**Who it is for**
- A retail chain wants a small folding camera quadcopter under its own label, for first-time pilots and travellers.
- The chain reorders each season and compares offers on price. This is a cheap product: cost comes before finish or extra features.
- Volume: 60,000 a year.

**In the air**
- Hover for 18 minutes in still air with 15 % of the charge left. Label rating: 7.4 V, 40 W in hover.
- Short bursts of thrust at twice its weight, for gusts and climbs.
- Video steadied about all three axes, staying level while the aircraft banks 25 degrees. The view tilts from level to straight down.
- An obstacle sensor that looks right round in 3 seconds. Its head comes off by hand.

**Size and mass**
- 350 g at most, ready to fly.
- Open, with rotors turning: within 360 x 360 mm, and 115 mm high.
- Folded, with the sensor head off: within 190 x 130 x 75 mm, to suit the carrying case. Folding needs no tools and leaves nothing loose.

**Works with**
- The customer's 5 V chargers and Micro-B leads.
- Phones over Wi-Fi, and microSD cards for recording.
- Spare battery packs, changed by hand and impossible to insert upside down.

**Use and rules**
- Dry weather, from grass or paving. Expect hard landings by beginners.
- 8 kV contact discharge (IEC 61000-4-2) at any socket a hand can reach.
- Any ranging light must be eye-safe, class 1.

**Our means**
- A consumer-electronics plant with plastics, metalwork, painting, board assembly and final test. Regional suppliers cover castings, machined and pressed parts, composites, rubber, springs, motors, optics, cells and cable.

**Design reasoning**

**What 350 g asks of four rotors**

At the mass limit the aircraft weighs 0.35 x 9.81 = 3.4 N. Twice that is 6.9 N, or 1.7 N a rotor. Hovering at 40 W for 0.3 h takes 12 Wh, so with 15 % left the pack must hold 12 / 0.85 = 14.1 Wh. For landings I take three times the weight on one leg: about 10 N.

Large, slow rotors save energy. I choose a disc 137 mm across. At equal thrust the power rises as the diameter falls, so with 5 W of the 40 going to the electronics, a 100 mm rotor would bring hover to 35 x 137 / 100 + 5 = 53 W and the flight to about 14 minutes.

Each rotor sits directly on a 1503 outrunner of 2,600 rpm/V, with two 2 x 5 x 2.5 mm ball bearings. I estimate 0.006 N m at 8,800 rpm in hover, and 1.8 N of lift at 14,000 rpm on 0.016 N m. The motor gives 0.011 N m continuously and 0.016 N m at peak, so full thrust is for bursts only.

**Folding four arms into one case**

The rotors stand 87 mm from vertical hinges. Front arms fold rearward and rear arms forward, so they overlap along each flank. In one plane they would lie side by side, and a second 21 mm motor pod on each flank would take the folded width to about 160 mm. I stack them instead: the front hinges stand at 48.6 mm and the rear ones at 20.8 mm. The rear rotors' hub screws top out at 45.9 mm and pass below the front arms.

Fixed propellers also lose. A folded front motor lies 148 mm behind the nose, so a 68 mm blade pointing aft makes 216 mm, over the 190 allowed. Turned sideways, it makes the aircraft 205 mm wide, against 130. Each rotor therefore has two hinged blades that fling out in flight and fold back along the arm.

The high front arms carry 48.8 mm legs. The tail stands on two hollow 9 mm studs, moulded on the belly cover, with a 3 mm rubber foot under each.

**A hinge that stays home and lets wires through**

Each arm's eye turns on a 5.2 mm journal below and a 9 mm sleeve above, with a PTFE washer under it and 0.1 mm of end play. Moulded shoulders stop the open arm.

A sprung acetal ring with 40 degree ramps holds both ends of travel. Its notches lie 4 degrees past the stops, so the ring keeps pressing the arm home. The spring gives about 9.1 N/mm x 2.36 mm = 21 N. Folding should take about 0.16 N m, or 0.16 / 0.087 = 1.8 N at the motor.

At full thrust the neck carries 1.8 x 81 = 146 N mm. It is an inverted U, 8.4 x 9.2 mm with 1.8 mm walls and a modulus of about 60 mm³, so the stress is some 2.4 MPa. A 10 N landing acts at the leg's foot, 92 mm out, and gives about 15 MPa, against some 50 MPa at PC-ABS's yield. The eye, journal and lugs are still to be worked out.

Three 0.8 mm motor leads run round the journal and out by a notch. The notch swings evenly about the way into the body, so the leads are no longer folded than open.

**Keeping the picture level**

Three direct-drive gimbal motors act in the order yaw, roll, pitch. Allowing 30 g, 2 mm out of balance at 2 g, the torque is 0.030 x 19.6 x 0.002 = 0.0012 N m, against 0.003 rated. Each motor has its own ball bearings, and an idle bearing carries the camera's far side.

Bolted straight to the floor, the camera would take the rotors' 8,800 / 60 = 147 Hz. Four silicone dampers carry the gimbal instead, with an estimated natural frequency of 60 Hz. The looms pass through hollow shafts, and each axis has a stop just past its range so that a hand cannot wind them up.

**Looking all round without a slip ring**

A slip ring would let the sensor head spin endlessly, but a full view needs only half a turn each way. The leads pass through a hollow spindle with slack for that. A 6 mm geared stepper drives it through 14 and 24 teeth: 45 rpm x 14 / 24 gives 157 degrees a second, and I use 150.

Allowing 13 g at a radius of 10 mm, the head's inertia is 1.3e-6 kg m², so reaching speed in 0.05 s takes under 0.0001 N m. The drive gives 0.008 N m, which leaves ample torque for friction under the head, about 0.013 x 9.81 x 0.3 x 0.005 = 0.0002 N m. Long gear teeth form the stops and the home position. The base plugs through the roof into a six-pin socket on the flight board and holds by a snap catch.

**The pack as a drawer**

Two 2,000 mAh cells in series hold 14.8 Wh and weigh 74 g. A pack loaded from above would need a hatch in the roof, which carries the GPS unit and the head. Mine slides in at the tail under the flight board, guided to 0.1 mm a side before it meets the blade contacts. A moulded tongue latches it, and a keel underneath admits it one way up.

Full power takes about 4 x 4.5 = 18 A. The cells allow 20 A and the main fuse is 25 A. The charging socket sits on the pack's front face.

**Mould tools earn their keep**

At 60,000 aircraft a year I mould all the structural plastic. Walls are mostly 1.2 mm with 0.6 to 2 degrees of draft. The body shells are ABS for price. Arms, legs and the pack case are PC-ABS for toughness. Blades are glass-filled nylon, about 1 mm thick; I have yet to work out their bending and flutter at 14,000 rpm. Lenses and panes are PC.

The arms are four different mouldings, but one cover fits all four and one leg fits both sides. Motors, bearings, cells, connectors, screws and the camera, video, flow, GPS and ranging modules are bought.

**Building and mending it**

The hull takes the contacts, belly cover, flight board and gimbal in turn. Finished arms drop onto their journals, followed by detent rings and springs, and the top shell closes all four hinges. The nose deck, rotors, head and pack come last. Screws open the body, the arms and the head; the pack is welded, and the gimbal's ear covers are glued. Motor leads end in plugs, so an arm can be replaced.

**Against the brief**

- Hover: 14.8 x 0.85 / 40 = 0.31 h, or 18.9 minutes at 7.4 V and 40 W. Not shown: the 40 W is an estimate, and 18 minutes allow 41.9 W. To be tested; above that, the cells must grow.
- Burst thrust: 4 x 1.8 = 7.2 N, 2.4 times a 300 g aircraft and 2.1 times one at the limit. To be tested.
- Mass: about 300 g by estimate, of 350 g allowed. Met on paper; to be weighed.
- Open size: 326 x 314 x 113 mm over the rotor discs and head, within 360 x 360 x 115 mm. Met.
- Folded size, head off: about 165 x 117 x 74 mm, widest across the rear blades, within 190 x 130 x 75 mm. Met, without tools; only the head comes off.
- Camera: roll reaches 30 degrees each way and pitch 90 degrees down, so banking and tilt are met. Pitch reaches only 15 degrees up, so the view drops below level when the nose dips further. The software must limit the dip to 15 degrees, or the pitch slot must be longer. Steadiness to be tested.
- Obstacle view: 360 / 150 = 2.4 s, under 3 s, and the head unplugs. Met.
- Wi-Fi, microSD and hand-changed, keyed packs: met. Upside down, a pack is 23.8 + 1.2 = 25 mm high, and the opening 24.1 mm.
- Micro-B charging: to be tested. Two cells in series need 8.4 V, so the pack's board must step the 5 V up.
- Dry weather and paving: met; motors and vents are unsealed.
- Grass: to be tested, and only if short. On front legs and rear feet 9 mm shorter, the camera would hang under 7 mm above the ground and the rear blades would turn about 31 mm above it. Mine hold the camera at about 16 mm and the blades at 40 mm, and use up nearly all the height allowed. Taller grass needs more than your 115 mm open and 75 mm folded: how tall is yours?
- Hard landings: to be tested, once the hinge's strength is worked out.
- 8 kV discharge: to be tested. A bare contact would lead the discharge straight into the circuits, and the head's socket is open when the head is off. Clamp diodes to ground therefore guard every contact of the charging socket and the head's socket, and of the microSD slot and the pack's blade socket, which fingers also reach. They work at 5.5 V on the first two and at 10 V on the blades, where the pack gives up to 8.4 V. The video module is bought with those of its card slot.
- Eye safety: met by a class 1 module.
- Price: not costed. Parts, tools and assembly must be priced before release.

Some weak spots stay open. The spring keeps a hinge seated only up to about twice hover thrust; beyond that the arm rocks through its end play. Full thrust needs about 1.8 x (87 + 5.5) / 5.5 = 30 N, so the spring must be stiffer. Rear arms must fold before front ones, with the blades stowed first; the manual must show this. The rear feet are only 21 mm apart, centre to centre, and stand in the flow camera's view beyond about 45 degrees off its axis: I must work out sideways tipping, and buy a module that sees no wider. The pack charges only outside the aircraft, and pulling it is the only hard disconnect. With the processor hung, a hand would reach for it through the 52 mm between the turning rear rotors, so holding the power button for 3 s cuts the electronics' supply by a timer circuit of its own, and without that supply the motors' transistors switch off. The button lies on the roof, about 22 mm above those rotors. That still brings a hand near them, so a watchdog must cut the supply unaided.

The model that follows draws the boards bare, so the button's timer and the clamp diodes stand in its circuit notes. The pack's step-up charger and the watchdog aren't there yet. I won't release the boards without all four.

design.py (build123d, millimetres) builds the pieces and their assembly, and ends with product, the parts list, where each made piece names the folder of its shop programs. Its other words: bodies: what moves as one, the first standing still; joins: how the copies of a body hold; joints: a tree, each at 0 in the pose drawn; stops: copies that meet at the end of a range; couples: gears, screws, belts and cables; followers: pushed along until they touch; springs: their two ends; cables: drawn only; order: each copy with the way it comes from, and how far; show: about six seconds of the product at work; limbs: a latch, tab or flap that bends as part of its piece; yearly: how many are made in a year; spec: the ratings, loads, sizes and flows of such a product; drives: what moves each axis; tools: tool points with their payload; balances: it walks, flies, swims or balances. Part 1 of 4:

FILE: design.py
"""Folding camera quadcopter with a three-axis gimbal and a turning laser head. The nose points to -y, the left side to +x."""
import functools
import math

from build123d import *


# Mouldings
WALL = 1.2
DRAFT = 1.0
RIB = 1.0
RIB_DRAFT = 0.6
GAP = 0.3  # between mouldings that pass each other
FIT = 0.1  # a side, round a located piece
SLIP = 0.05  # a film of glue or tape
LEAD_IN = 0.3
LIP_H, LIP_LEAN = 1.5, 8  # the lips that locate the shells and back their seams

# Thread-forming screws: pilot, clearance hole, boss, counterbore, sunk seat
PILOT_L, CLEAR_L, BOSS_L, SINK_L, SEAT_L = 1.3, 1.9, 3.6, 3.7, 5.7  # 1.7 mm
PILOT_S, CLEAR_S, BOSS_S, SINK_S, SEAT_S = 1.1, 1.6, 3.0, 3.1, 5.1  # 1.4 mm
M16, CLEAR_M16 = 1.6, 1.8

# Body levels
BELLY_Z = 12.0  # holds the camera about 16 mm above the ground, for short grass
BELLY_TOP = 20.8
SEAM_REAR = 30.3
FLOOR_Z = 47.4  # underside of the nose floor and the battery roof
FLOOR_TOP = FLOOR_Z + WALL
SEAM_FRONT = 50.5
TOP_Z = 69.3
SEAM_FALL = (6, 30)  # the seam falls from its front to its rear level between these y
TAIL_Y = 66.0
BULKHEAD_Y = -28.0

# Body outlines, left half, as (x, y) or (x, y, corner radius)
BODY_PLAN = [(13.3, -77.3), (26.5, -61.5, 5), (26, -30, 60), (22, -2, 60), (22, TAIL_Y)]
BODY_DRAFT, BODY_CORNER = 1.5, 3.5
TUB_PLAN = [(21.5, -50), (21.5, SEAM_FALL[0], 0), (22.2, SEAM_FALL[1], 0), (22.2, TAIL_Y + 0.2)]
CHIN_PLAN, CHIN_INSET = [*BODY_PLAN[:3], (21.3, 2.9)], 4.0
CHEEK_SIDE = [(-44, FLOOR_Z + 0.5), (-30, BELLY_TOP)]  # front edge of the cheeks beside the gimbal, as (y, z)
GIMBAL_BAY_W = 39.8
BELLY_RIM = [(21.2, BULKHEAD_Y), (21.2, SEAM_FALL[0], 200), (21.9, SEAM_FALL[1], 200), (21.9, TAIL_Y)]
BELLY_SOLE = [(16.5, -14), (16.5, SEAM_FALL[0], 200), (17.2, SEAM_FALL[1], 200), (17.2, 63)]

# Roof rows: y, height, half width of the flat, fall of the shoulder per mm
DECK_Y = -26.0
DECK_ROWS = ((-80, 61.4, 11, 0.1), (-70, 63.9, 11.5, 0.12), (-59, 66.3, 12.5, 0.14), (-48, 68, 13.5, 0.14), (-37, 69, 14, 0.17), (DECK_Y + 1, TOP_Z, 14, 0.27))
ROOF_ROWS = ((-80, TOP_Z, 14, 0.15), (-52, TOP_Z, 14, 0.17), (DECK_Y + 1, TOP_Z, 14, 0.27), (0, TOP_Z, 13.6, 0.45), (24, TOP_Z, 13.2, 0.52), (48, TOP_Z, 12.9, 0.52), (72, TOP_Z, 12.6, 0.52))
DECK_SIDE = [(DECK_Y, 63.8), (-39, 63), (-55.3, SEAM_FRONT + WALL)]  # the deck's edge on the flank, as (y, z)
DECK_WALL = 1.4
FLANK_WALL = 1.3  # of the top shell
CEILING_Z = TOP_Z - DECK_WALL
EDGE_R = 1.5
TAIL_SLOPE = [(60, TOP_Z), (TAIL_Y, 61)]  # as (y, z)
FACET_SECTION = [(12.6, TOP_Z), (22, 57.5)]  # steep facet at the tail corners, as (x, z)
FACET_FRONT = [(39, TOP_Z), (54, 57.5)]  # its slanted front edge, as (y, z)
FACET_GROOVE_Y = (56.5, 59.5)
VENT_Y, VENT_L = (21, 32), 7.5
VENT_SECTION = [(14.2, 67.2), (19.4, 64.6)]  # floor of a shoulder vent, as (x, z)
VENT_SLOT = 1.4
SCOOP_PLAN = [(10.5, -72), (12, -60.5), (5, -59.3)]
SCOOP_FLOOR = [(-72, 63.2), (-59, 63.3)]  # as (y, z)
MOUTH_W, MOUTH_H = 19.0, 1.4
CREASE_PLAN = [(14.2, -62), (16.2, -34), (19.6, -35.5)]
CREASE_DEPTH = 0.45
VISOR = [(12.5, 53.3), (19, 51.9), (24.3, 52.4), (24.3, 56), (21, 59.9), (12.5, 59.9)]  # nose lens, as (x, z)
EYE_AT, EYE_D = (20, -68.5, 55.9), 7.4
LENS_SEAM_X, LENS_SEAM = 12.8, (0.6, 0.3)  # between the lens's band and each eye: width, depth
TEETH_X, TEETH_Y = (-10, -5, 0, 5, 10), -72.5  # grille ribs under the nose
DECK_SCREWS = [(21.2, -52), (-21.2, -52), (17, -31.5), (-17, -31.5)]
BELLY_SCREWS = [(15.4, -23), (-15.4, -23)]
BELLY_SEAT = 23.0
FEET = [(10.5, 56), (-10.5, 56)]
FOOT_D, FOOT_H, STUD_WALL = 10.0, 3.0, 1.4  # each rubber foot sticks to a hollow stud of the belly cover
BELLY_VENTS, BELLY_VENT = (6, 10, 14, 18, 22, 26), (14, 1.6)
NOSE_LIP_W, DECK_LEDGE_W, DECK_TAB_X = 20.0, 26.0, 23.8
WING_LIP, SKIRT_LIP, BELLY_LIP = (-48, -29), (13, 39), (-19, 44)  # from y to y

# Arms: the hinge is the origin, the motor lies on +x
ARM_L, ARM_W, ARM_H = 87.0, 11.0, 12.5
NECK_W, NECK_END, FLARE_END = 8.4, 17.0, 28.0
ROOT_H, RAMP = 9.2, (15, 20)
EYE_R, CUP_R = 5.8, 4.6
SHIM = (5.3, 11, 0.2)  # PTFE washer under each eye, which leaves the arm 0.1 of end play
CHAMBER_H, CUP_FLOOR = 2.2, 3.8  # the wires pass round the journal under the cup
JOURNAL_D, JOURNAL_H = 5.2, SHIM[2] + CUP_FLOOR  # the lower bearing
SLEEVE_D, SLEEVE_BORE, SLEEVE_END = 9.0, 6.6, JOURNAL_H + 0.2  # the upper bearing, which runs in the cup
POST_D, SPIGOT, KEY_FLARE = 4.0, (3.3, 0.7, 15), 0.5  # the tapered spigot: across, long, angle
SPIGOT_Z = JOURNAL_H - SPIGOT[1]
NOTCH_TURN, NOTCH_HALF, WIRE_WAY = 148, 22, 3.2  # the wires' notch swings evenly about the way into the body and leaves the heel whole
NECK_WALL = 1.8  # as far as the flare
NECK_RIBS = [*[(x, 1.8, 0, CHAMBER_H) for x in (6.2, 9.4, 12.6)], *[(x, WALL, WALL, 3.6) for x in (20, 24)]]  # behind the two stops: x, thickness, lower edge, top of the wire way
POD_R, POD_SEAT, POD_H, POD_RAMP = 10.7, 9.0, 11.4, 3.5
POD_ROOM_H = POD_SEAT - 1.3
POD_SCREW_R, POD_SCREW_ANGLE = 6.8, 60
COVER_SCREWS, COVER_SPAN, COVER_T = (32, 66), (17, 75.5), 1.1
SUNK = 1.4  # depth of a sunk screw head
FRONT_HINGE, FRONT_ANGLE, FRONT_FOLD = (23.5, -14.6, FLOOR_TOP), -37, 119.7  # folded, the arm lies on the hull's flank
REAR_HINGE, REAR_ANGLE, REAR_FOLD = (28, 54, BELLY_TOP), 40, -127.4  # folded, the pod lies on the hull's flank
SLOT_END = 5.5  # y of the rear end of a front arm's slot
LUG_UNDER = SEAM_REAR - BELLY_TOP  # from a lower lug to the upper one
FRONT_LUG_R, FRONT_LUG_TOP = 5.9, 61.2
FRONT_LUG_T = 2.0  # the lower lug
REAR_LUG = [(18, 36.5), (35.2, 47), (35.2, 59), (31, 65.5), (18, 65.5)]
REAR_LUG_TOP, LOWER_LUG_T = 39.3, 2.4
STOP_SPAN, STOP_H = (8, 13.5), SEAM_FRONT - FLOOR_TOP  # the open arm meets its shoulder here
FRONT_STOP_FOOT, REAR_STOP_FOOT = [(23.6, -34.5), (23, -22.6)], [(22.5, 65.4), (22.5, 61.5)]  # where the shoulder meets the body
FLANK_RIBS, FLANK_RIB_X, LINTEL_T = (-8.5, SLOT_END + 1, 11.5), 17.0, 2.0  # y and inner edge of the ribs behind a folded front arm, and the wall between them
HULL_WINDOW = (45, 61)  # the rear arm's wires enter between these y
RING_D, RING_T, RING_TABS = 6.3, 1.6, (8.9, 2.2)  # detent ring, and its tabs over both and wide
LOBE_H, LOBE_TIP, LOBE_RAMP = 0.7, 0.4, 40  # 0.16 N m to fold
OVERRUN = 4  # each notch lies so many degrees past its stop, so the ring stays on the ramp and presses the arm home
RING_Z = CUP_FLOOR + round(RING_TABS[0] / 2 * math.sin(math.radians(OVERRUN)) * math.tan(math.radians(LOBE_RAMP)), 2)
SPRING_D, SPRING_WIRE, SPRING_FREE, SPRING_COILS = 6.2, 0.8, 7.7, 2.5  # 21 N keep the eye seated up to twice the hover thrust
SPRING_SEAT = 11.2  # over the lower lug
SPRING_FITTED = round(SPRING_SEAT - SHIM[2] - RING_Z - RING_T, 2)
LAMP_AT, LAMP_SIZE = (50, 4.2), (11, 4.4)  # green window along and up the front arm
LAMP_BOARD, LAMP_FEET = (13, 6, 0.8), 1.4
LEG_TURN = 22
LEG_TOP, LEG_FOOT = (10.2, 12, 10.4), (11.4, 8.4, 8.4)  # radius from the motor, length, width
LEG_SHOULDER, LEG_L = 10.5, FLOOR_TOP + SHIM[2]
LEG_HOLE_D, LEG_HOLE_Z = 1.6, -9.0  # in the leg's inner face
LEG_RIB, LEG_RIB_H, LEG_COLLAR_END = [(4.8, 2.6), (-5.4, 7.1)], 5.0, 7.2  # stiffen the leg's flange inside the pod
ANTENNA = (3, 0.6, 28)

# Rotor motor 1503: the mounting face is z = 0
BELL_D, BELL_Z, BELL_TOP, BELL_LID = 18.5, 3.2, 10.0, 1.4
BASE_D, BASE_T, MOTOR_PCD = 16.5, 2.2, 12.0
STATOR_D, STATOR_Z, STATOR_H, TUBE_D, TUBE_H = 15.0, 3.9, 3.0, 6.4, 7.6
SHAFT_D = 2.0
BEARING = (2.0, 5.0, 2.5)  # MR52ZZ
BEARING_Z = (0.6, TUBE_H - BEARING[2])
PIVOT_R, PAD_H = 6.0, 0.8
PIVOT_D, BLADE_EYE_D, BLADE_EYE_T, HUB_T = 3.6, 7.4, 2.2, 1.5
HUB_POST = BLADE_EYE_T + FIT
# Blade rows from the pivot: x, leading edge, trailing edge, height of the middle, pitch angle, thickness
BLADE_ROWS = [(2.4, 2.4, -2.4, 1.1, 0, 1.8), (8, 3.8, -4.4, 1.5, 11, 1.6), (15, 6, -9, 2, 16, 1.4), (24, 7, -12, 2.3, 13, 1.3), (35, 6.4, -11.4, 2.6, 10, 1.2), (46, 4.8, -9.6, 2.9, 8, 1.1), (55, 2.6, -8, 3.1, 6, 1), (62, -1.6, -6.4, 3.2, 5, 0.9)]
AEROFOIL = [(0.03, 0.45), (0.12, 0.8), (0.33, 1), (0.6, 0.97), (0.82, 0.88), (0.95, 0.66)]  # share of the chord behind the round nose, share of the thickness; full toward the rear, so that the mould fills
BLADE_EDGE, BLADE_CAMBER = 0.3, 0.035  # a rotor hovers at 8800 rpm on 0.006 N m, and lifts 1.8 N at 14000 rpm on 0.016 N m
BLADE_SWING, BLADE_STOW, STOW_TURN = (-131, 135), 88, (-5, -14)  # swing back and ahead, folded angle, and the turn that keeps folded blades off the body
ROTOR_POSE = {"front left": 8, "front right": 105, "rear left": 135, "rear right": 170}

# Gimbal
YAW_Y, YAW_Z = -50.0, 46.5
CAMERA_Y, CAMERA_Z, CAMERA_TILT = -57.5, 27.5, 12
GM_D, GM_H, GM_BASE, GM_HOLES, GM_BORE = 13.0, 7.0, 2.4, 3.75, 2.6  # gimbal motor; the 18 cores in the yaw shaft fill 40 % of its bore
YOKE_T = 2.2
YOKE_INNER, YOKE_BACK, EAR_R = 12.9, 14.4, 7.0  # from the camera's centre
ROLL_Y = CAMERA_Y + YOKE_BACK + YOKE_T + GM_H  # the roll motor's mounting face
YAW_ARM_W, YAW_WIRE_Z = 13.0, 11.0
YAW_RANGE, ROLL_RANGE, OVERTRAVEL = 20, 30, 2  # each way; a stop lies just past each end, so a hand can't wind up the leads
YAW_POST_D, YAW_POST_R, FLOAT = 3.0, 12.0, 1.2  # stop posts under the gimbal plate, and its room to swing on the dampers
EAR_COVER_T, EAR_DOME, EAR_WALL = 3.0, 1.0, 1.15
EAR_PEGS, EAR_PEG_D, YOKE_WIRE_Y = [(10.5, 3.4), (10.5, -3.4)], 1.6, 12.6
CAMERA_SIDE = [(-11.2, -9.4, 5), (-11.2, 7.4, 7), (-3, 12.4, 10), (11, 10.6, 7.5), (11, -10.2, 7.5), (-3, -11.4, 16)]  # as (y, z)
CAMERA_FRONT = CAMERA_SIDE[0][0]
CAMERA_HALF, CAMERA_SEAM, CAMERA_WALL = 12.5, -8.4, 1.5
CAMERA_SCREWS = [(5.7, 5.7), (5.7, -5.7)]
PANE, PANE_Z = (14.8, 11.2, 1.0), -1.4
LENS_X, LENS_D, LENS_OPENING = -2.2, 7.0, 8.4
PITCH_RANGE, PITCH_STOP_R, STOP_BOSS_H = (-15, 90), 4.3, 0.6  # a screw in the fork runs in a slot of the lid
SENSOR_Y = 3.5  # back of the camera module
DAMPERS = [(x, y) for x in (14.5, -14.5) for y in (-58.5, -37.5)]
DAMPER_NECK, DAMPER_HEAD, DAMPER_BORE = 3.2, 4.8, 1.5
PLATE_Z = YAW_Z + GM_H
GIMBAL_BOARD, GIMBAL_BOARD_AT = (26, 25, 0.8), (0, -45, PLATE_Z + 5.5)
GIMBAL_BOARD_HOLES = [(9.8, 0), (-9.8, 0)]
NOSE_BOARD, NOSE_BOARD_Y, NOSE_CLIP_X = (36, 10, 0.8), -64.0, 13.0

# Battery and bay
BAY_W = 35.6
PACK_W, PACK_Z, PACK_TOP, PACK_WALL = 35.0, 23.3, FLOOR_Z - GAP, 1.2
PACK_FRONT, PACK_END, PACK_TAIL_W = -19.0, 73.0, 18.0
PACK_SEAM = (PACK_Z + PACK_TOP) / 2
CELL, CELL_Y = (31, 70, 9), 26.5  # the cells may swell by 9 % under the pressed latch
THERMISTOR, THERMISTOR_AT = (3.6, 18, 0.5), (-11, 3)  # taped on the upper cell
TONGUE_H, STEP_JOINT, DIRECTOR = 1.5, 0.6, (0.35, 35)  # heights of the corner tongues and the step along the seam; height and flank angle of the weld's energy director
GUIDE_Y = (-9, 58)  # ribs in the bay centre the pack within 0.1 before its socket meets the blades
PACK_BOARD, PACK_BOARD_Y = (31, 20, 1.0), -13.0
BLADE_PLUG, BLADE_PITCH, BLADE_TAB = (12, 6), 2.6, (0.5, 3.4, 4.6)
USB_X, USB_WINDOW, CHARGE_WINDOW = 11.2, (4, 9), (2, 2)  # USB Micro-B socket, and the lamp opposite; the pack is charged out of the aircraft
LATCH_W, LATCH_T, LATCH_ROOT, LATCH_SWING = 14.0, 2.0, 48.0, 4.0  # 6 N on the pad free the pack
LATCH_BAND = (6, 2.4)  # length and thickness of the band across the lid that stiffens the tongue's root
BARB_Y, BARB_W, BARB_H, CATCH_L, CATCH_PLAY = 63.0, 10.0, 1.0, 5.0, 0.4
LATCH_STOP_Y, LATCH_DIP = 67.5, 1.55  # a post under the thumb pad keeps the tongue off the cells
KEEL_H, KEEL_SPAN = 1.2, (-16.5, 10)  # passes a notch in the sill, so the pack enters one way up only
CONTACT_BOARD, CONTACT_Y = (20, 22, 1.0), -21.5
RAIL_X = 15.0
ROOF_HOLE = (18, 3.6, -24.6)  # width, length and y of the cable way through the battery roof

# Boards and modules
FLIGHT_BOARD, FLIGHT_Y, FLIGHT_Z = (32, 86, 1.0), 16.0, 52.0
FLIGHT_TOP = FLIGHT_Z + FLIGHT_BOARD[2]
FLIGHT_WAIST = (11, 15)  # half width and length of the neck between the front hinges
FLIGHT_HOLES = [(x, y) for x in (12.5, -12.5) for y in (-38.5, 39.5)]
VIDEO, VIDEO_AT, VIDEO_HOLES = (26, 32, 1.0), (-4.5, 14), [(10.5, 13.5), (-10.5, -13.5)]
CARD_HOLDER, CARD_Y, CARD_NOTCH = (15, 14, 1.8), 17.0, 13.0  # for an 11 x 15 microSD card, which enters by a notch in the belly's right rim
BELLY_ANTENNA = (11.5, 0)  # its fed end
FLOW, FLOW_Y, FLOW_HOLES, FLOW_LENS = (22, 14, 0.8), 42.0, [(x, y) for x in (8.5, -8.5) for y in (4.5, -4.5)], 6.0
MODULE_Z = 17.4
GPS, GPS_Y = (20, 20, 6.6), 22.0
PIN_PITCH, SOCKET_H, PINS_Y = 2.54, 8.5, -14.5  # 2 x 3 header, 2.54 mm pitch
PINS_GAP = 0.5  # between the header's body and the socket, so that the head seats on the roof
SWITCH_H, BUTTON_TRAVEL, BUTTON_PLAY = 11.0, 0.25, 0.3  # 6 x 6 tactile switch

# Where the cables meet the boards
MOTOR_PLUG_X, MOTOR_PLUGS_Y, MOTOR_PITCH, MOTOR_PLUG_H = 11.0, (5, 44.5), 2.0, 9.0  # Molex CLIK-Mate 2.0, 4 A, front and rear
LAMP_PLUG, POWER_PAD, POWER_HOLE = (7.7, -23.6), (3.2, -23.9), 1.6
LAMP_BEAD, LASER_BEAD = (3.8, 2.2, 1.2), (5.4, 2.2, 2.0)  # glue round the soldered leads that cross a hinge
HEAD_PINS = ["HEAD_5V", "GND", "TURN_A", "TURN_B", "TURN_ON", "RANGE"]
PAIR_PITCH = 1.7  # between the holes of a lamp or head lead
GIMBAL_PLUG, GPS_PLUG, UNDER_PLUG, RADIO_PLUG = (-7.9, -12), (0, 35.5), (5.3, -14.5), (7.6, -9)  # JST SH and U.FL
LINK_PLUG, NOSE_PLUG, LOOM_HOLE = (-3, -36.1), (9.4, -52.5), 3.4  # on the gimbal board: side-entry JST SH
LOOM_PLUGS, LOOM_PITCH = {"CAMERA": (-2.5, -45.7), "PITCH": (-2.5, -41.6), "ROLL": (7.6, -39.6), "YAW": (7.6, -35.3)}, 0.8  # six-way JST SUR, pressed on the cores after threading
NOSE_PADS_Z, LAMP_PADS_X, CONTACT_PADS_Z, HEAD_PADS_Y = 56.8, -3.2, 41.4, 4.2
TAB_X, TAB_Z, THERMISTOR_PADS = 5.0, 6.2, (-12.6, -4.2)  # from the middle of the battery board

# Power button
WELL, WELL_Y, WELL_DEPTH = (12.4, 10.4), 45.0, 2.4
BUTTON, PLUNGER_D, BUTTON_GRIP = (8, 6), 3.5, 2.5  # the cap's sleeve is pressed so far onto the plunger
BUTTON_FLANGE = TOP_Z - WELL_DEPTH - DECK_WALL - BUTTON_PLAY - FLIGHT_TOP - SWITCH_H  # its top, above the plunger

# Obstacle head
HEAD_Y, HEAD_TURN = -13.5, -10
BASE_SIZE, BASE_Y, BASE_H, BASE_DRAFT = (21.4, 31.4), -9.6, 8.8, 4
STEP_SIZE, STEP_Y, STEP_H = (17, 24), -11.0, 3.4
HEAD_Z = TOP_Z + BASE_H + STEP_H + GAP
CASE_W, CASE_H, CASE_FRONT, CASE_BACK, CASE_LEAN = 20.4, 31.0, 8.0, 6.0, 5
BULGE = (16, 19, 10.2)  # width, height, depth behind the axis
HEAD_PANE, HEAD_PANE_Z = (16.2, 25, 1.0), 15.8
CASE_SCREWS = [(5.2, 5.8), (-5.2, 5.8), (0, 26.4)]  # as (x, z)
LASER, LASER_Z = (12, 14, 1.0), 15.4
PLUG_SIZE, PLUG_Y, PLUG_Z = (11.6, 23), -10.6, 57.8
TONGUE_W, TONGUE_END, TONGUE_BARB = 3.4, 62.0, 0.5  # the plug's catch, which snaps under the collar
PLUG_FLANGE_Z, COLLAR_Z = TOP_Z + SUNK, 64.0
PLUG_SCREWS = [(7.4, 2.4), (-7.4, 2.4), (7.4, -21.6), (-7.4, -21.6)]
MODULE, PINION_TEETH, WHEEL_TEETH, GEAR_T, GEAR_Z = 0.5, 14, 24, 2.4, 74.4
STOPWORK_H, LONG_TEETH = 1.3, (-60, -120)  # two long teeth meet a filled gap of the pinion 189 degrees to either side: the head's stops and home
PINION_Z = GEAR_Z - STOPWORK_H
PINION_Y = HEAD_Y + MODULE * (PINION_TEETH + WHEEL_TEETH) / 2
SPINDLE_D, SPINDLE_BORE, SPINDLE_FLATS, SPINDLE_GRIP, SPINDLE_END = 5.8, 2.2, 4.4, 3.0, 4.2
THRUST_D = 10.0  # flat collar under the case, on the base's ring
PINION_GRIP = 0.015  # a push fit: the flat drives the pinion, and a post keeps it on
HEAD_MOTOR, HEAD_SHAFT, HEAD_FLAT, MOTOR_SEAT = (6, 13.8), 1.5, 1.2, 7.0
HEAD_BOARD, HEAD_BOARD_Z = (8.4, 11, 0.8), FLIGHT_TOP + SOCKET_H + PINS_GAP + PIN_PITCH

FAR = 150  # reach of cutting bodies
STAND = (Align.CENTER, Align.CENTER, Align.MIN)


def tan(degrees):
    return math.tan(math.radians(degrees))


def polar(r, degrees):
    return r * math.cos(math.radians(degrees)), r * math.sin(math.radians(degrees))


def both(half):
    """A whole outline from its left half."""
    return [*half, *[(-x, *rest) for x, *rest in reversed(half)]]


def shape(points, r=0.0, inset=0.0):
    """A flat outline through (x, y) or (x, y, corner radius), drawn in by inset."""
    corners = [Vector(p[0], p[1]) for p in points]
    radii = [p[2] if len(p) > 2 else r for p in points]
    if sum(a.cross(b).Z for a, b in zip(corners, corners[1:] + corners[:1])) < 0:
        corners, radii = corners[::-1], radii[::-1]
    edges, ends = [], []
    for before, corner, after, radius in zip(corners[-1:] + corners, corners, corners[1:] + corners[:1], radii):
        u, v = (corner - before).normalized(), (after - corner).normalized()
        turn = math.atan2(u.cross(v).Z, u.dot(v))
        inward = Vector(-u.Y - v.Y, u.X + v.X).normalized()
        corner += inward * (inset / math.cos(turn / 2))
        radius = max(radius - inset * math.copysign(1, turn), 0.3) if radius and abs(turn) > 1e-6 else 0
        reach = radius * abs(math.tan(turn / 2))
        ends.append((corner - u * reach, corner + v * reach))
        edges.append([Edge.make_tangent_arc(ends[-1][0], u, ends[-1][1])] if radius else [])
    return Face(Wire([e for arc, a, b in zip(edges, ends, ends[1:] + ends[:1]) for e in (*arc, Edge.make_line(a[1], b[0]))]))


def oblong(w, h, r=0.0, at=(0, 0), inset=0.0):
    x, y = at
    return shape([(x - w / 2, y - h / 2), (x + w / 2, y - h / 2), (x + w / 2, y + h / 2), (x - w / 2, y + h / 2)], r, inset)


def prism(face, z0, z1, draft=0.0, on=Plane.XY):
    """The outline at z0, extruded to z1 and narrowing by the draft."""
    solid = Solid.extrude(face.moved(Pos(0, 0, z0)), (0, 0, z1 - z0))
    if draft:
        solid = solid.draft([f for f in solid.faces() if abs(f.normal_at().Z) < 0.5], Plane((0, 0, z0), z_dir=(0, 0, z1 - z0)), draft)
    return solid.moved(on.location)


def peg(d, at, z0, z1, draft=0.0, on=Plane.XY):
    """A round boss or hole, d across at z0, that narrows toward z1."""
    plane, h = Plane((*at, z0), z_dir=(0, 0, z1 - z0)), abs(z1 - z0)
    solid = Solid.make_cone(d / 2, d / 2 - h * tan(draft), h, plane) if draft else Solid.make_cylinder(d / 2, h, plane)
    return solid.moved(on.location)


def pilot(d, at, mouth, floor, on=Plane.XY):
    """The cored hole of a thread-forming screw, d across at half its depth."""
    return peg(d + abs(floor - mouth) * tan(RIB_DRAFT), at, mouth, floor, RIB_DRAFT, on)


def block(x0, x1, y0, y1, z0, z1):
    return Solid.make_box(abs(x1 - x0), abs(y1 - y0), abs(z1 - z0), Plane((min(x0, x1), min(y0, y1), min(z0, z1))))


def across(points, x0=-FAR, x1=FAR):
    """A side view (y, z), drawn through from x0 to x1."""
    return prism(shape(points), x0, x1, on=Plane.YZ)


def along(points, y0, y1, r=0.0, inset=0.0):
    """A front view (x, z), drawn through from y0 to y1."""
    return prism(shape(points, r, inset), -y0, -y1, on=Plane.XZ)


def pair(*solids):
    """Features of the left side and their mirror images."""
    return [*solids, *[s.mirror(Plane.YZ) for s in solids]]


def sunk_seat(at, face, seat, large=False, on=Plane.XY):
    """A screw seat sunk from the outer face to the level seat: the cup to add, and the counterbore and hole to cut."""
    cup, sink, clear = (SEAT_L, SINK_L, CLEAR_L) if large else (SEAT_S, SINK_S, CLEAR_S)
    way = math.copysign(1, seat - face)
    return peg(cup, at, seat + way * COVER_T, face, -RIB_DRAFT, on), [peg(sink, at, seat, face - way, -RIB_DRAFT, on), peg(clear, at, seat - way, seat + way * 2 * COVER_T, on=on)]


def lip(outline, seam, inset, foot):
    """A lip that rises from a shell's rim into its neighbour and leans in as a lead-in; outline(inset) is the skin at the seam."""
    top, root = seam + LIP_H, seam - foot
    return (prism(outline(inset), seam, top, LIP_LEAN) + prism(outline(inset - WALL / 4), seam, root)) - prism(outline(inset + WALL), top, root, RIB_DRAFT)


def hinge_place(hinge, angle):
    return Pos(*hinge) * Rot(0, 0, angle)


# ---------------------------------------------------------------- Body skin

def below_seam(drop=0.0):
    """All that lies under the seam between hull and top shell."""
    line = [(-FAR, SEAM_FRONT), (SEAM_FALL[0], SEAM_FRONT), (SEAM_FALL[1], SEAM_REAR), (FAR, SEAM_REAR)]
    return across([*[(y - drop / 2, z - drop) for y, z in line], (FAR, -FAR), (-FAR, -FAR)])


def deck_side():
    """All that lies on the deck's side of its seam with the top shell."""
    return across([(DECK_Y, FAR), *DECK_SIDE, (DECK_SIDE[-1][0], 0), (-FAR, 0), (-FAR, FAR)])


@functools.cache
def flanks(inset=0.0):
    return prism(shape(both(BODY_PLAN), BODY_CORNER, inset), SEAM_REAR, TOP_Z + 2, BODY_DRAFT)


@functools.cache
def roof(rows, inset):
    """The room under the roof: a flat with two falling shoulders, lofted along the body."""
    wires, reach = [], 32
    for y, top, flat, fall in rows:
        flat, top = flat - inset * fall / 2, top - inset
        face = shape(both([(reach, 9), (reach, top - fall * (reach - flat)), (flat, top, 7 - inset)]))
        wires.append(Plane.XZ.offset(-y) * face.outer_wire())
    return Solid.make_loft(wires)


def roof_edges(solid):
    """The edges where the roof meets the flanks."""
    upright = [f for f in solid.faces() if abs(f.normal_at().Z) < 0.1]
    rim = {e for f in upright for e in f.edges()}
    return [e for f in solid.faces() if f.normal_at().Z > 0.3 for e in f.edges() if e in rim]


@functools.cache
def deck_skin(inset=0.0):
    with BuildPart() as skin:
        add(flanks(inset))
        add(roof(DECK_ROWS, inset), mode=Mode.INTERSECT)
        if not inset:
            fillet([e for e in roof_edges(skin.part) if e.center().Y < DECK_Y], EDGE_R)
    return skin.part


def tail_facet(inset):
    (x0, z0), (x1, z1) = FACET_SECTION
    (y0, _), (y1, _) = FACET_FRONT
    shift = 1.3 * inset
    section = along([(2 * x0 - x1 - shift, 2 * z0 - z1), (2 * x1 - x0 - shift, 2 * z1 - z0), (2 * x1, 2 * z0 - z1)], 0, FAR)
    return section & across([(2 * y0 - y1 - 1.6 * inset, 2 * z0 - z1), (2 * y1 - y0 - 1.6 * inset, 2 * z1 - z0), (FAR, 2 * z1 - z0), (FAR, 2 * z0 - z1)])


@functools.cache
def rear_lug(inset=0.0):
    with BuildPart() as lug:
        add(prism(shape(REAR_LUG, 3.5, inset), SEAM_REAR, REAR_LUG_TOP - inset, 3))
        fillet(lug.edges().group_by(Axis.Z)[-1], 2.4 - inset)
    return lug.part


@functools.cache
def front_lug(inset=0.0):
    with BuildPart() as lug:
        add(peg(2 * (FRONT_LUG_R - inset), FRONT_HINGE[:2], FLOOR_TOP + LUG_UNDER - 1, FRONT_LUG_TOP - inset, DRAFT))
        fillet(lug.edges().group_by(Axis.Z)[-1], 1.5 - inset)
    return lug.part


@functools.cache
def top_skin(inset=0.0):
    (y0, z0), (y1, z1) = TAIL_SLOPE
    with BuildPart() as skin:
        add(flanks(inset * FLANK_WALL / WALL))
        add(roof(ROOF_ROWS, inset), mode=Mode.INTERSECT)
        add([block(-FAR, FAR, -FAR, DECK_SIDE[-1][0] - 1, 0, FAR), *pair(tail_facet(inset))], mode=Mode.SUBTRACT)
        if not inset:
            fillet([e for e in roof_edges(skin.part) if DECK_SIDE[-1][0] < e.center().Y < FACET_FRONT[0][0]], EDGE_R)
        add(across([(2 * y0 - y1 - 1.25 * inset, 2 * z0 - z1), (2 * y1 - y0 - 1.25 * inset, 2 * z1 - z0), (FAR, 2 * z0 - z1)]), mode=Mode.SUBTRACT)
        add(pair(rear_lug(inset)) + pair(front_lug(inset)))
    return skin.part


def swept_root(hinge, angle, fold, z0, z1):
    """The room that an arm's root needs from open to folded."""
    way, half, reach = math.copysign(1, fold), NECK_W / 2 + GAP, RAMP[1] + 2
    edge = lambda turn, side: [tuple(Vector(s, side * half).rotate(Axis.Z, turn))[:2] for s in (reach, 0)]
    fan = [*edge(0, -way), *edge(fold, way)[::-1], polar(1.5 * reach, fold / 2)]
    return (prism(shape(fan), z1, z0, -RIB_DRAFT) + peg(2 * (EYE_R + GAP + 0.2), (0, 0), z1, z0, -RIB_DRAFT)).moved(hinge_place(hinge, angle))


def stop_outlines(hinge, angle, fold, foot):
    """The shoulder that the open arm's neck meets, a gusset from the body, and the plate under it that widens the lower lug."""
    (near, far), side = STOP_SPAN, -math.copysign(1, fold)
    at = lambda x, y, r=0: (*tuple((hinge_place(hinge, angle) * Pos(x, side * y)).position)[:2], r)
    back = [at(far, NECK_W / 2 + 2.5, 2), *foot]
    return shape([at(near, NECK_W / 2), at(far, NECK_W / 2), *back]), shape([at(0, 0), at(4.8, -3.2), at(far, NECK_W / 2 - 1.5, 1), *back])


def hinge_stop(hinge, angle, fold, foot, deep):
    shoulder, plate = stop_outlines(hinge, angle, fold, foot)
    return prism(plate, hinge[2], hinge[2] - deep, DRAFT) + prism(shoulder, hinge[2], hinge[2] + STOP_H)


def journal(hinge):
    """The stub that an arm turns on, with a lead-in and a socket for the post's spigot."""
    top = hinge[2] + JOURNAL_H
    with BuildPart() as stub:
        add(peg(JOURNAL_D, hinge[:2], hinge[2] - 1, top, RIB_DRAFT))
        chamfer(stub.edges().group_by(Axis.Z)[-1], LEAD_IN)
        add(peg(SPIGOT[0] + FIT, hinge[:2], top, top - SPIGOT[1], SPIGOT[2]), mode=Mode.SUBTRACT)
    return stub.part


def key_slots(top):
    """The way of the detent ring's tabs up the sleeve; the mouths flare, so they find the tabs unseen."""
    half = RING_TABS[1] / 2 + FIT
    return across(both([(half + 2 * KEY_FLARE, SLEEVE_END - KEY_FLARE), (half, SLEEVE_END + KEY_FLARE), (half - (top - SLEEVE_END) * tan(RIB_DRAFT), top)]), -EYE_R, EYE_R)


def hinge_post(hinge, angle, top):
    """A slotted sleeve that bears the arm and keys the detent ring, round a post whose spigot enters the journal; ribs between them seat the spring."""
    with BuildPart() as post:
        add(peg(SLEEVE_D, (0, 0), SLEEVE_END, top, -RIB_DRAFT))
        chamfer(post.edges().group_by(Axis.Z)[0], LEAD_IN)
        add([peg(SLEEVE_BORE, (0, 0), SLEEVE_END, top, RIB_DRAFT), key_slots(top)], mode=Mode.SUBTRACT)
        add([peg(POST_D, (0, 0), JOURNAL_H, top, -RIB_DRAFT), peg(SPIGOT[0], (0, 0), JOURNAL_H, SPIGOT_Z, SPIGOT[2])])
        for size in ((SPRING_D, RIB), (RIB, SLEEVE_D - RIB)):
            add(prism(oblong(*size), SPRING_SEAT, top, -RIB_DRAFT))
    return post.part.moved(hinge_place(hinge, angle))


def front_post():
    """Outside the flank the sleeve grows into its lug."""
    at, under = FRONT_HINGE[:2], FLOOR_TOP + LUG_UNDER
    web = peg(2 * FRONT_LUG_R - WALL, at, under, FRONT_LUG_TOP - WALL + 0.2).cut(flanks(FLANK_WALL), peg(SLEEVE_D - RIB, at, under, TOP_Z))
    return (hinge_post(FRONT_HINGE, FRONT_ANGLE, TOP_Z - FLOOR_TOP) & (top_skin(WALL / 2) + peg(2 * EYE_R, at, FLOOR_TOP, FRONT_LUG_TOP - WALL))) + web


def vent(y, grow=0.0):
    (x0, z0), (x1, z1) = VENT_SECTION
    return along([(x0 - grow, z0 - 0.9 * grow), (x1 + grow, z1 - 1.9 * grow), (x1 + grow, TOP_Z + 1), (x0 - grow, TOP_Z + 1)], y - VENT_L / 2 - grow, y + VENT_L / 2 + grow)


def head_well(grow=0.0):
    return prism(oblong(*PLUG_SIZE, 2, (0, PLUG_Y), -grow - tan(RIB_DRAFT)), TOP_Z + 1, COLLAR_Z, RIB_DRAFT)


def button_well(grow=0.0):
    return prism(oblong(*WELL, 1.2, (0, WELL_Y), -grow), TOP_Z + 1, TOP_Z - WELL_DEPTH - grow, 3)


def top_recesses(grow=0.0):
    """What is sunk into the top shell from outside: button well, head socket, vents and screw sinks."""
    return [button_well(grow), head_well(grow), *pair(*[vent(y, grow) for y in VENT_Y], peg(SINK_L + 2.5 * grow, REAR_HINGE[:2], REAR_LUG_TOP + 1, REAR_LUG_TOP - SUNK - grow))]


def tail_opening():
    return tunnel(WALL + 0.1) & block(-FAR, FAR, TAIL_Y - 5, FAR, 0, FAR)


def front_slot(z0=0.0):
    """The front arm's way through the flank; its rear end is square, where the folded arm leaves the wall."""
    end = prism(oblong(5, 12, at=(BODY_PLAN[3][0] - 0.5, SLOT_END - 6)), FLOOR_TOP + LUG_UNDER, SEAM_FRONT, -RIB_DRAFT)
    return swept_root(FRONT_HINGE, FRONT_ANGLE, FRONT_FOLD, z0, LUG_UNDER) + end


def tunnel(grow=0.0):
    """The battery bay with walls of that thickness."""
    face = oblong(BAY_W + 2 * grow, 2 * FAR, at=(0, BULKHEAD_Y + WALL - grow + FAR))
    return prism(face, FLOOR_Z + grow, SEAM_REAR - WALL if grow else 0, -RIB_DRAFT)


def flank_rib(y):
    """Over the arm slot it ends at the slot's edge; the rearmost stands against the battery bay."""
    low = FLOOR_TOP + LUG_UNDER if y < SLOT_END else FLOOR_Z - 2
    return (prism(oblong(2 * FLANK_RIB_X, WALL, at=(2 * FLANK_RIB_X, y)), low, TOP_Z, -RIB_DRAFT) & top_skin(WALL / 2)).cut(below_seam(), tunnel(WALL + FIT))


def deck_ledge():
    """Lies under the nose deck's rear edge."""
    top, rear = CEILING_Z - FIT, DECK_Y + RIB
    side = [(DECK_Y - LIP_H, top), (DECK_Y, top), (DECK_Y, CEILING_Z + GAP), (rear, CEILING_Z + GAP), (rear, top - RIB), (DECK_Y - LIP_H, top - RIB)]
    return across(side, -DECK_LEDGE_W / 2, DECK_LEDGE_W / 2)


def make_top_shell():
    (x0, z0), (x1, z1) = FACET_SECTION
    grooves = [along([(x0 + 1.6, z0 - 2.4), (x1 - 2.6, z1 + 2.9), (x1, z1 + 2.9), (x1, z0), (x0 + 1.6, z0)], y - 0.6, y + 0.6) for y in FACET_GROOVE_Y]
    slots = [prism(oblong(VENT_SLOT, VENT_L - 2, 0.5, (VENT_SECTION[0][0] + 1.2, y)), COLLAR_Z, TOP_Z) for y in VENT_Y]
    wings = block(-FAR, FAR, -FAR, DECK_Y - 2, 0, FAR) - flanks(DECK_WALL)  # as thick as the deck that they carry
    lintel = (block(FLANK_RIB_X, FAR, *FLANK_RIBS[:2], FLOOR_TOP + LUG_UNDER, FAR) & top_skin(WALL / 2)) - flanks(LINTEL_T)  # over the arm slot
    with BuildPart() as shell:
        add(top_skin())
        add(top_skin(WALL).cut(*top_recesses(WALL), head_well(DECK_WALL), button_well(DECK_WALL), wings, block(-FAR, FAR, -FAR, FAR, CEILING_Z, FAR)), mode=Mode.SUBTRACT)
        add([below_seam(), deck_side(), tail_opening(), *pair(front_slot(-1))], mode=Mode.SUBTRACT)
        add(pair(front_post(), hinge_post(REAR_HINGE, REAR_ANGLE, REAR_LUG_TOP - BELLY_TOP - WALL / 2)))
        add([*pair(*[flank_rib(y) for y in FLANK_RIBS], lintel), deck_ledge()])
        add(top_recesses() + pair(*grooves), mode=Mode.SUBTRACT)
        add([prism(oblong(BUTTON[0] + 0.5, BUTTON[1] + 0.5, 1.4, (0, WELL_Y)), COLLAR_Z, TOP_Z),
             *pair(*slots, peg(CLEAR_L, REAR_HINGE[:2], BELLY_TOP + SPIGOT_Z, REAR_LUG_TOP, -RIB_DRAFT), pilot(PILOT_L, FRONT_HINGE[:2], FLOOR_TOP + SPIGOT_Z, FLOOR_TOP + SPIGOT_Z + 6.5))], mode=Mode.SUBTRACT)
    return shell.part


def scoop(grow=0.0):
    (y0, z0), (y1, z1) = SCOOP_FLOOR
    plan = prism(shape(both(SCOOP_PLAN), 1.5, -grow), z0 - 2, TOP_Z + 2, -3)
    return plan & across([(y0 - 5, z0 - grow), (y1 + 5, z1 - grow), (y1 + 5, FAR), (y0 - 5, FAR)])


def visor(inset=0.0):
    return along(both(VISOR), BODY_PLAN[0][1] - 20, BODY_PLAN[1][1] + 2, 1.0, inset)


def scoop_mouth():
    z = SCOOP_FLOOR[1][1] + 0.05
    return block(-MOUTH_W / 2, MOUTH_W / 2, SCOOP_PLAN[1][1] - 2, SCOOP_PLAN[2][1] + 2 * WALL, z, z + MOUTH_H)


def deck_tab():
    """Hangs inside the upper edge of the top shell's wing."""
    (y, z), x = DECK_SIDE[1], DECK_TAB_X
    front = [(x + RIB, TOP_Z), (x + RIB, z + GAP), (x, z + GAP), (x - LEAD_IN, z - LIP_H), (x - 1.5, z - LIP_H), (x - 2, TOP_Z)]
    return along(front, y - 1, y + 3) & prism(oblong(2 * x, RIB, at=(x, y + 1)), z - LIP_H, TOP_Z, -RIB_DRAFT) & deck_skin(DECK_WALL / 2)


def make_nose_deck():
    with BuildPart() as deck:
        add(deck_skin())
        add(deck_skin(DECK_WALL) - scoop(WALL), mode=Mode.SUBTRACT)
        add(deck_side() - below_seam(), mode=Mode.INTERSECT)
        add(pair(*[peg(BOSS_L, at, FLOOR_TOP, TOP_Z, -RIB_DRAFT) & deck_skin(DECK_WALL / 2) for at in DECK_SCREWS[::2]], deck_tab()))
        add([scoop(), scoop_mouth(), visor() - flanks(DECK_WALL + 0.5), *[peg(PILOT_L, at, FLOOR_TOP, FLOOR_TOP + 6) for at in DECK_SCREWS],
             *pair(prism(shape(CREASE_PLAN, 0.3), COLLAR_Z - 2, TOP_Z + 1) - roof(DECK_ROWS, CREASE_DEPTH))], mode=Mode.SUBTRACT)
    return deck.part


def make_nose_lens():
    (x0, y0), (x1, y1, _) = BODY_PLAN[:2]
    facet = Plane(EYE_AT, z_dir=(y1 - y0, x0 - x1, 0))
    with BuildPart() as eye:
        with BuildSketch(Plane.XZ):
            with BuildLine():
                Polyline((0.5, 0.7), (0, 0.7), (0, -1), (EYE_D / 2, -1), (EYE_D / 2, -0.45), (EYE_D / 2 - 1, 0.25), (EYE_D / 2 - 1.6, 0.1))
                RadiusArc((EYE_D / 2 - 1.6, 0.1), (0.5, 0.7), -4)
            make_face()
        revolve(axis=Axis.Z)
    with BuildPart() as lens:
        add((flanks() - flanks(DECK_WALL + 0.2)) & visor(FIT))
        add((flanks(DECK_WALL) - flanks(DECK_WALL + RIB)) & visor(-0.6))  # flange behind the deck's rim
        add(pair(eye.part.moved(facet.location)))
        seam = block(LENS_SEAM_X - LENS_SEAM[0] / 2, LENS_SEAM_X + LENS_SEAM[0] / 2, -FAR, y1, SEAM_FRONT, TOP_Z) - flanks(LENS_SEAM[1])
        add([block(-FAR, FAR, y1, 0, 0, FAR), *pair(seam)], mode=Mode.SUBTRACT)
    return lens.part


@functools.cache
def tub(inset=0.0):
    """The hull's lower body; its room widens downward, as the core leaves that way."""
    if not inset:
        return prism(shape(both(TUB_PLAN), BODY_CORNER), SEAM_FRONT, BELLY_TOP, RIB_DRAFT)
    plan = [(TUB_PLAN[0][0], BULKHEAD_Y - 0.2), *TUB_PLAN[1:]]
    return prism(shape(both(plan), BODY_CORNER, inset + 0.2), BELLY_TOP - 1, SEAM_FRONT, RIB_DRAFT)


def chin_outline(plan, inset=0.0):
    return shape(both(plan), BODY_CORNER, (SEAM_FRONT - SEAM_REAR) * tan(BODY_DRAFT) + inset)


@functools.cache
def chin(inset=0.0):
    """The shallow tray under the nose and the shoulders."""
    sole = [(CHIN_PLAN[0][0] - 1, CHIN_PLAN[0][1] + CHIN_INSET), (CHIN_PLAN[1][0] - 2.5, CHIN_PLAN[1][1] + 1, CHIN_PLAN[1][2]), *[(x - 1, *rest) for x, *rest in CHIN_PLAN[2:]]]
    wires = [Pos(0, 0, z) * chin_outline(plan, inset).outer_wire() for plan, z in ((sole, FLOOR_Z + inset * 0.75), (CHIN_PLAN, SEAM_FRONT))]
    return Solid.make_loft(wires, True)


def deck_way():
    """Joins the nose floor to the battery roof."""
    return block(-BAY_W / 2 - 1, BAY_W / 2 + 1, -2, SEAM_FALL[1], FLOOR_TOP, FAR)


def hull_window():
    return block(BAY_W / 2 + WALL + 0.3, FAR, *HULL_WINDOW, BELLY_TOP - 1, SEAM_REAR + 1)


def front_lower_lug(high=WALL):
    with BuildPart() as lug:
        with BuildSketch(Plane.XY.offset(-WALL)):
            Circle(FRONT_LUG_R)
            Polygon((-FRONT_LUG_R, 0), (0, -2 * FRONT_LUG_R), (STOP_SPAN[0], -NECK_W), (0, 0), align=None)
        extrude(amount=high)
    return lug.part.moved(hinge_place(FRONT_HINGE, FRONT_ANGLE))


def hull_lips():
    """Stand inside the nose deck, the top shell's wings and its skirt."""
    rim = lip(lambda inset: chin_outline(BODY_PLAN, inset), SEAM_FRONT, DECK_WALL + FIT, SEAM_FRONT - FLOOR_TOP + GAP) & (chin(WALL / 2) + block(-FAR, FAR, -FAR, 0, SEAM_FRONT, FAR))
    with BuildPart() as step:
        add((below_seam(-LIP_H) - below_seam(WALL / 2)) & flanks(FLANK_WALL + FIT) & block(BAY_W / 2 + WALL / 2, FAR, *SKIRT_LIP, 0, FAR))
        outer = step.faces().sort_by(Axis.X)[-1]
        chamfer([e for f in step.faces() if f.normal_at().Z > 0.5 for e in f.edges() if e in outer.edges()], LEAD_IN)
    return [rim & block(-NOSE_LIP_W / 2, NOSE_LIP_W / 2, -FAR, TEETH_Y + 2, 0, FAR), *pair(rim & block(0, FAR, *WING_LIP, 0, FAR), step.part)]


def pack_guide(y, back, low):
    """A rib on the bay's wall, which reaches back to that x; its rear edge is a lead-in."""
    x = PACK_W / 2 + FIT + (PACK_SEAM - low) * tan(RIB_DRAFT)
    return prism(shape([(x, y - RIB), (x, y), (x + 0.5, y + 0.8), (back, y + 0.8), (back, y - RIB)]), low, FLOOR_Z + 0.5, -RIB_DRAFT)


def yaw_posts():
    """Where the posts stand that the yaw arm's sides meet, from the yaw axis."""
    turn = YAW_RANGE + OVERTRAVEL + math.degrees(math.asin((YAW_ARM_W + YAW_POST_D) / 2 / YAW_POST_R))
    return [polar(YAW_POST_R, 90 + side * turn) for side in (1, -1)]

def make_hull():
    (y0, z0), (y1, z1) = CHEEK_SIDE
    wide, _, thick = CONTACT_BOARD
    guide_y, clip_y, floor = CONTACT_Y - thick / 2, NOSE_BOARD_Y - NOSE_BOARD[2] / 2, (FLOOR_Z - 0.1, FLOOR_TOP + 0.1)
    board_screws = [(x, FLIGHT_Y + y) for x, y in FLIGHT_HOLES]
    tooth = [(TEETH_Y - 2, FLOOR_Z + 1.4), (TEETH_Y - 1, FLOOR_Z - 0.9), (TEETH_Y + 1.6, FLOOR_Z - 0.9), (TEETH_Y + 2, FLOOR_Z + 0.4)]
    pad = peg(2 * FRONT_LUG_R, FRONT_HINGE[:2], FLOOR_Z, FLOOR_TOP - FRONT_LUG_T, DRAFT) & block(TUB_PLAN[0][0] - WALL / 2, FAR, -FAR, FAR, 0, FAR)
    pad -= peg(SINK_L, FRONT_HINGE[:2], 0, FLOOR_Z)
    with BuildPart() as hull:
        add(tub() & below_seam())
        add([across([(y0, z0), (y1, z1), (y1, 0), (-FAR, 0), (-FAR, FAR), (y0, FAR)]),
             prism(oblong(GIMBAL_BAY_W, FAR, 3, (0, BULKHEAD_Y - FAR / 2)), BELLY_TOP - 1, FLOOR_Z, RIB_DRAFT)], mode=Mode.SUBTRACT)
        add([chin(), *pair(front_lower_lug(SEAM_FRONT - FLOOR_Z) & prism(chin_outline(CHIN_PLAN), FLOOR_Z, SEAM_FRONT)), tunnel(WALL) & block(-FAR, FAR, 0, TAIL_Y + 0.3, 0, FAR)])
        add([chin(4 * WALL / 3), deck_way(), tub(WALL) & below_seam(WALL) & block(-FAR, FAR, -FAR, FAR, 0, FLOOR_Z), tunnel() & block(-FAR, FAR, 0, FAR, 0, FAR),
             *pair(hull_window(), front_slot(), block(0, FAR, FRONT_HINGE[1], -1, FLOOR_TOP, FAR))], mode=Mode.SUBTRACT)
        # front hinges: lower lug, journal and stop
        add(pair(front_lower_lug(), journal(FRONT_HINGE), hinge_stop(FRONT_HINGE, FRONT_ANGLE, FRONT_FOLD, FRONT_STOP_FOOT, WALL), pad))
        add([*hull_lips(), *pair(pack_guide(GUIDE_Y[0], TUB_PLAN[0][0] - WALL, PACK_Z + 6), pack_guide(GUIDE_Y[1], BAY_W / 2 + 0.9, SEAM_REAR))])
        # bosses, board guides with their ties to the bulkhead, and the grille under the nose
        add([*[peg(BOSS_S + 0.4, at, FLIGHT_Z, FLOOR_Z + 0.5, -RIB_DRAFT) for at in board_screws], *[peg(BOSS_S, (0, y), FLIGHT_Z, FLOOR_Z + 0.5, -RIB_DRAFT) for y in (MOTOR_PLUGS_Y[0], WELL_Y)],
             *[peg(BOSS_L - 0.2, at, BELLY_SEAT + COVER_T, FLOOR_Z + 0.5, -RIB_DRAFT) for at in BELLY_SCREWS],
             *pair(prism(oblong(2.4, 3.4, at=(wide / 2 + 0.2, guide_y)), PACK_Z + 6, FLOOR_Z + 0.5, -RIB_DRAFT),
                   prism(oblong(WALL, 4, at=(wide / 2 + 0.6, BULKHEAD_Y + 2.8)), PACK_Z + 6, FLOOR_Z + 0.5, -RIB_DRAFT), prism(oblong(2.4, 3.4, at=(NOSE_CLIP_X, clip_y)), FLOOR_TOP - 0.5, FLOOR_TOP + 2.8)),
             *[across(tooth, x - 0.7, x + 0.7) for x in TEETH_X]])
        add([*[peg(PILOT_S, at, FLOOR_Z - 1, FLIGHT_Z) for at in board_screws], *[peg(PILOT_L, at, BELLY_SEAT, BELLY_SEAT + 7) for at in BELLY_SCREWS],
             prism(oblong(wide + 2 * FIT, thick + 2 * FIT, at=(0, guide_y)), FLOOR_Z, PACK_Z, -RIB_DRAFT), prism(oblong(NOSE_BOARD[0], NOSE_BOARD[2] + 2 * FIT, at=(0, clip_y)), FLOOR_TOP, FLOOR_TOP + 4),
             peg(GM_D + 2 * FLOAT, (0, YAW_Y), *floor), *[peg(YAW_POST_D + 2 * FLOAT, (x, YAW_Y + y), *floor) for x, y in yaw_posts()],
             *[peg(DAMPER_NECK, at, *floor) for at in DAMPERS], *[peg(CLEAR_L, at, *floor) for at in DECK_SCREWS],
             *pair(peg(BOSS_L + GAP, DECK_SCREWS[0], FLOOR_TOP, SEAM_FRONT)),
             *pair(peg(CLEAR_L, FRONT_HINGE[:2], FLOOR_Z - 0.1, FLOOR_TOP + JOURNAL_H)), prism(oblong(*ROOF_HOLE[:2], 1, (0, ROOF_HOLE[2])), *floor),
             prism(oblong(BARB_W + 1, CATCH_L, 0.5, (0, BARB_Y + CATCH_PLAY - CATCH_L / 2)), *floor)], mode=Mode.SUBTRACT)
    return hull.part


@functools.cache
def belly_skin(inset=0.0):
    wires = [Pos(0, 0, z) * shape(both(plan), BODY_CORNER, cut).outer_wire() for plan, z, cut in ((BELLY_SOLE, BELLY_Z + inset, inset * 0.5), (BELLY_RIM, BELLY_TOP, inset * 1.15))]
    with BuildPart() as skin:
        add(Solid.make_loft(wires, True))
        if inset:  # the sloping front keeps the wall's thickness
            add(across([(BULKHEAD_Y + inset * 1.9, BELLY_TOP), (BELLY_SOLE[0][1] + inset * 1.9, BELLY_Z), (-FAR, BELLY_Z), (-FAR, BELLY_TOP)]), mode=Mode.SUBTRACT)
        else:
            fillet(skin.edges().group_by(Axis.Z)[0], 2)
    return skin.part


def belly_sinks():
    return [sunk_seat(at, BELLY_Z, BELLY_SEAT, True) for at in BELLY_SCREWS]


def card_notch():
    return block(-FAR, VIDEO_AT[0] - VIDEO[0] / 2, CARD_Y - CARD_NOTCH / 2, CARD_Y + CARD_NOTCH / 2, MODULE_Z + VIDEO[2] - GAP, FAR)


def battery_rail(x, y0, y1):
    """Its rear end slopes, as a lead-in for the pack."""
    side = across([(y0 - 1, BELLY_Z), (y0 - 1, PACK_Z), (y1 - 1.5, PACK_Z), (y1 + 1.5, PACK_Z - 1), (y1 + 1.5, BELLY_Z)])
    return prism(oblong(RIB, y1 - y0, at=(x, (y0 + y1) / 2)), PACK_Z, BELLY_Z, -RIB_DRAFT) & side


def make_belly_cover():
    sole, first, last = BELLY_Z + WALL, PACK_FRONT + 1, TAIL_Y - 0.8
    module_screws = [(x + u, y + v) for (x, y), points in ((VIDEO_AT, VIDEO_HOLES), ((0, FLOW_Y), FLOW_HOLES)) for u, v in points]
    standing = belly_skin(WALL / 2) + block(-FAR, FAR, BULKHEAD_Y, TAIL_Y, BELLY_TOP, FAR)
    before, behind = (VIDEO_AT[1] + side * (VIDEO[1] / 2 + 0.5) for side in (-1, 1))  # the right rail gives way to the video module
    rails = [battery_rail(RAIL_X, first, last), battery_rail(-RAIL_X, first, before), battery_rail(-RAIL_X, behind, last)]
    rim = lip(lambda inset: shape(both(TUB_PLAN), BODY_CORNER, inset), BELLY_TOP, WALL + 0.2 + FIT, 3.5) & block(0, FAR, *BELLY_LIP, 0, FAR)
    prop = prism(oblong(RIB, 3, at=(0, CONTACT_Y - CONTACT_BOARD[2] / 2)), FLOOR_Z - CONTACT_BOARD[1], BELLY_Z, -RIB_DRAFT)  # under the contact board
    with BuildPart() as belly:
        add([belly_skin(), *[peg(FOOT_D, at, FOOT_H, BELLY_Z + WALL / 2, -DRAFT) for at in FEET], *pair(prism(shape(REAR_LUG, 3.5), BELLY_TOP, BELLY_TOP - LOWER_LUG_T, 3))])
        add(belly_skin(WALL), mode=Mode.SUBTRACT)
        # rear hinges, lips, battery rails and sill, bosses
        add([*pair(journal(REAR_HINGE), hinge_stop(REAR_HINGE, REAR_ANGLE, REAR_FOLD, REAR_STOP_FOOT, LOWER_LUG_T), rim & standing, belly_sinks()[0][0] & standing),
             *[rib & standing for rib in (*rails, prop)], block(-BAY_W / 2 + 0.1, BAY_W / 2 - 0.1, TAIL_Y - 1.3, TAIL_Y - 0.2, BELLY_TOP, PACK_Z),
             *[peg(BOSS_S, at, MODULE_Z, sole - 0.3, -RIB_DRAFT) for at in module_screws]])
        add([*pair(pilot(PILOT_L, REAR_HINGE[:2], BELLY_TOP + SPIGOT_Z, BELLY_TOP - LOWER_LUG_T + RIB)), *[cut for _, cuts in belly_sinks() for cut in cuts], card_notch(),
             *[peg(FOOT_D - 2 * STUD_WALL, at, FOOT_H + WALL, sole + 0.1, -DRAFT) for at in FEET],
             *[pilot(PILOT_S, at, MODULE_Z, sole) for at in module_screws], block(-WALL, WALL, TAIL_Y - 2, TAIL_Y, PACK_Z - KEEL_H - GAP, PACK_Z)], mode=Mode.SUBTRACT)
        with BuildSketch(Plane.XY.offset(BELLY_Z)):
            with Locations(*[(0, y) for y in BELLY_VENTS]):
                SlotOverall(*BELLY_VENT)
            with Locations((0, FLOW_Y)):
                Circle(FLOW_LENS / 2 + GAP)
        extrude(amount=WALL + 0.1, mode=Mode.SUBTRACT)
    return belly.part


def plunger_stem(grow=0.0):
    return peg(PLUNGER_D + grow, (0, 0), 2 + BUTTON_TRAVEL, SWITCH_H, DRAFT)


def make_power_button():
    """The origin lies on the switch's plunger."""
    with BuildPart() as button:
        add(prism(oblong(BUTTON[0] + 2.4, BUTTON[1] + 2.4, 1.6), BUTTON_FLANGE - WALL, BUTTON_FLANGE))
        add([prism(oblong(*BUTTON, 1.2), BUTTON_FLANGE, BUTTON_FLANGE + BUTTON_PLAY + DECK_WALL + 0.9), peg(PLUNGER_D + 2 * WALL, (0, 0), BUTTON_FLANGE, -BUTTON_GRIP, DRAFT)])
        fillet(button.edges().group_by(Axis.Z)[-1], 0.4)
        add(plunger_stem(-0.06).moved(Pos(0, 0, -SWITCH_H)), mode=Mode.SUBTRACT)
        chamfer(button.edges().group_by(Axis.Z)[0].sort_by(SortBy.LENGTH)[0], LEAD_IN)
    return button.part


# ---------------------------------------------------------------- Arms, legs and rotors

ARM_PLAN = [(0, NECK_W / 2), (NECK_END, NECK_W / 2, 20), (FLARE_END, ARM_W / 2, 20), (ARM_L, ARM_W / 2)]
MOTOR_AT = (ARM_L, 0)
MOTOR_HOLES = [polar(MOTOR_PCD / 2, a) for a in (0, 120, 240)]
POD_SCREWS = [polar(POD_SCREW_R, a) for a in (POD_SCREW_ANGLE, -POD_SCREW_ANGLE)]
LEAD_SLOT = (2.6, 4.4, -7.7)  # length, width and place of the motor leads' way through the seat


def arm_outline(inset=0.0):
    return shape([*[(x, y - inset, *r) for x, y, *r in ARM_PLAN], *[(x, inset - y, *r) for x, y, *r in reversed(ARM_PLAN)]])
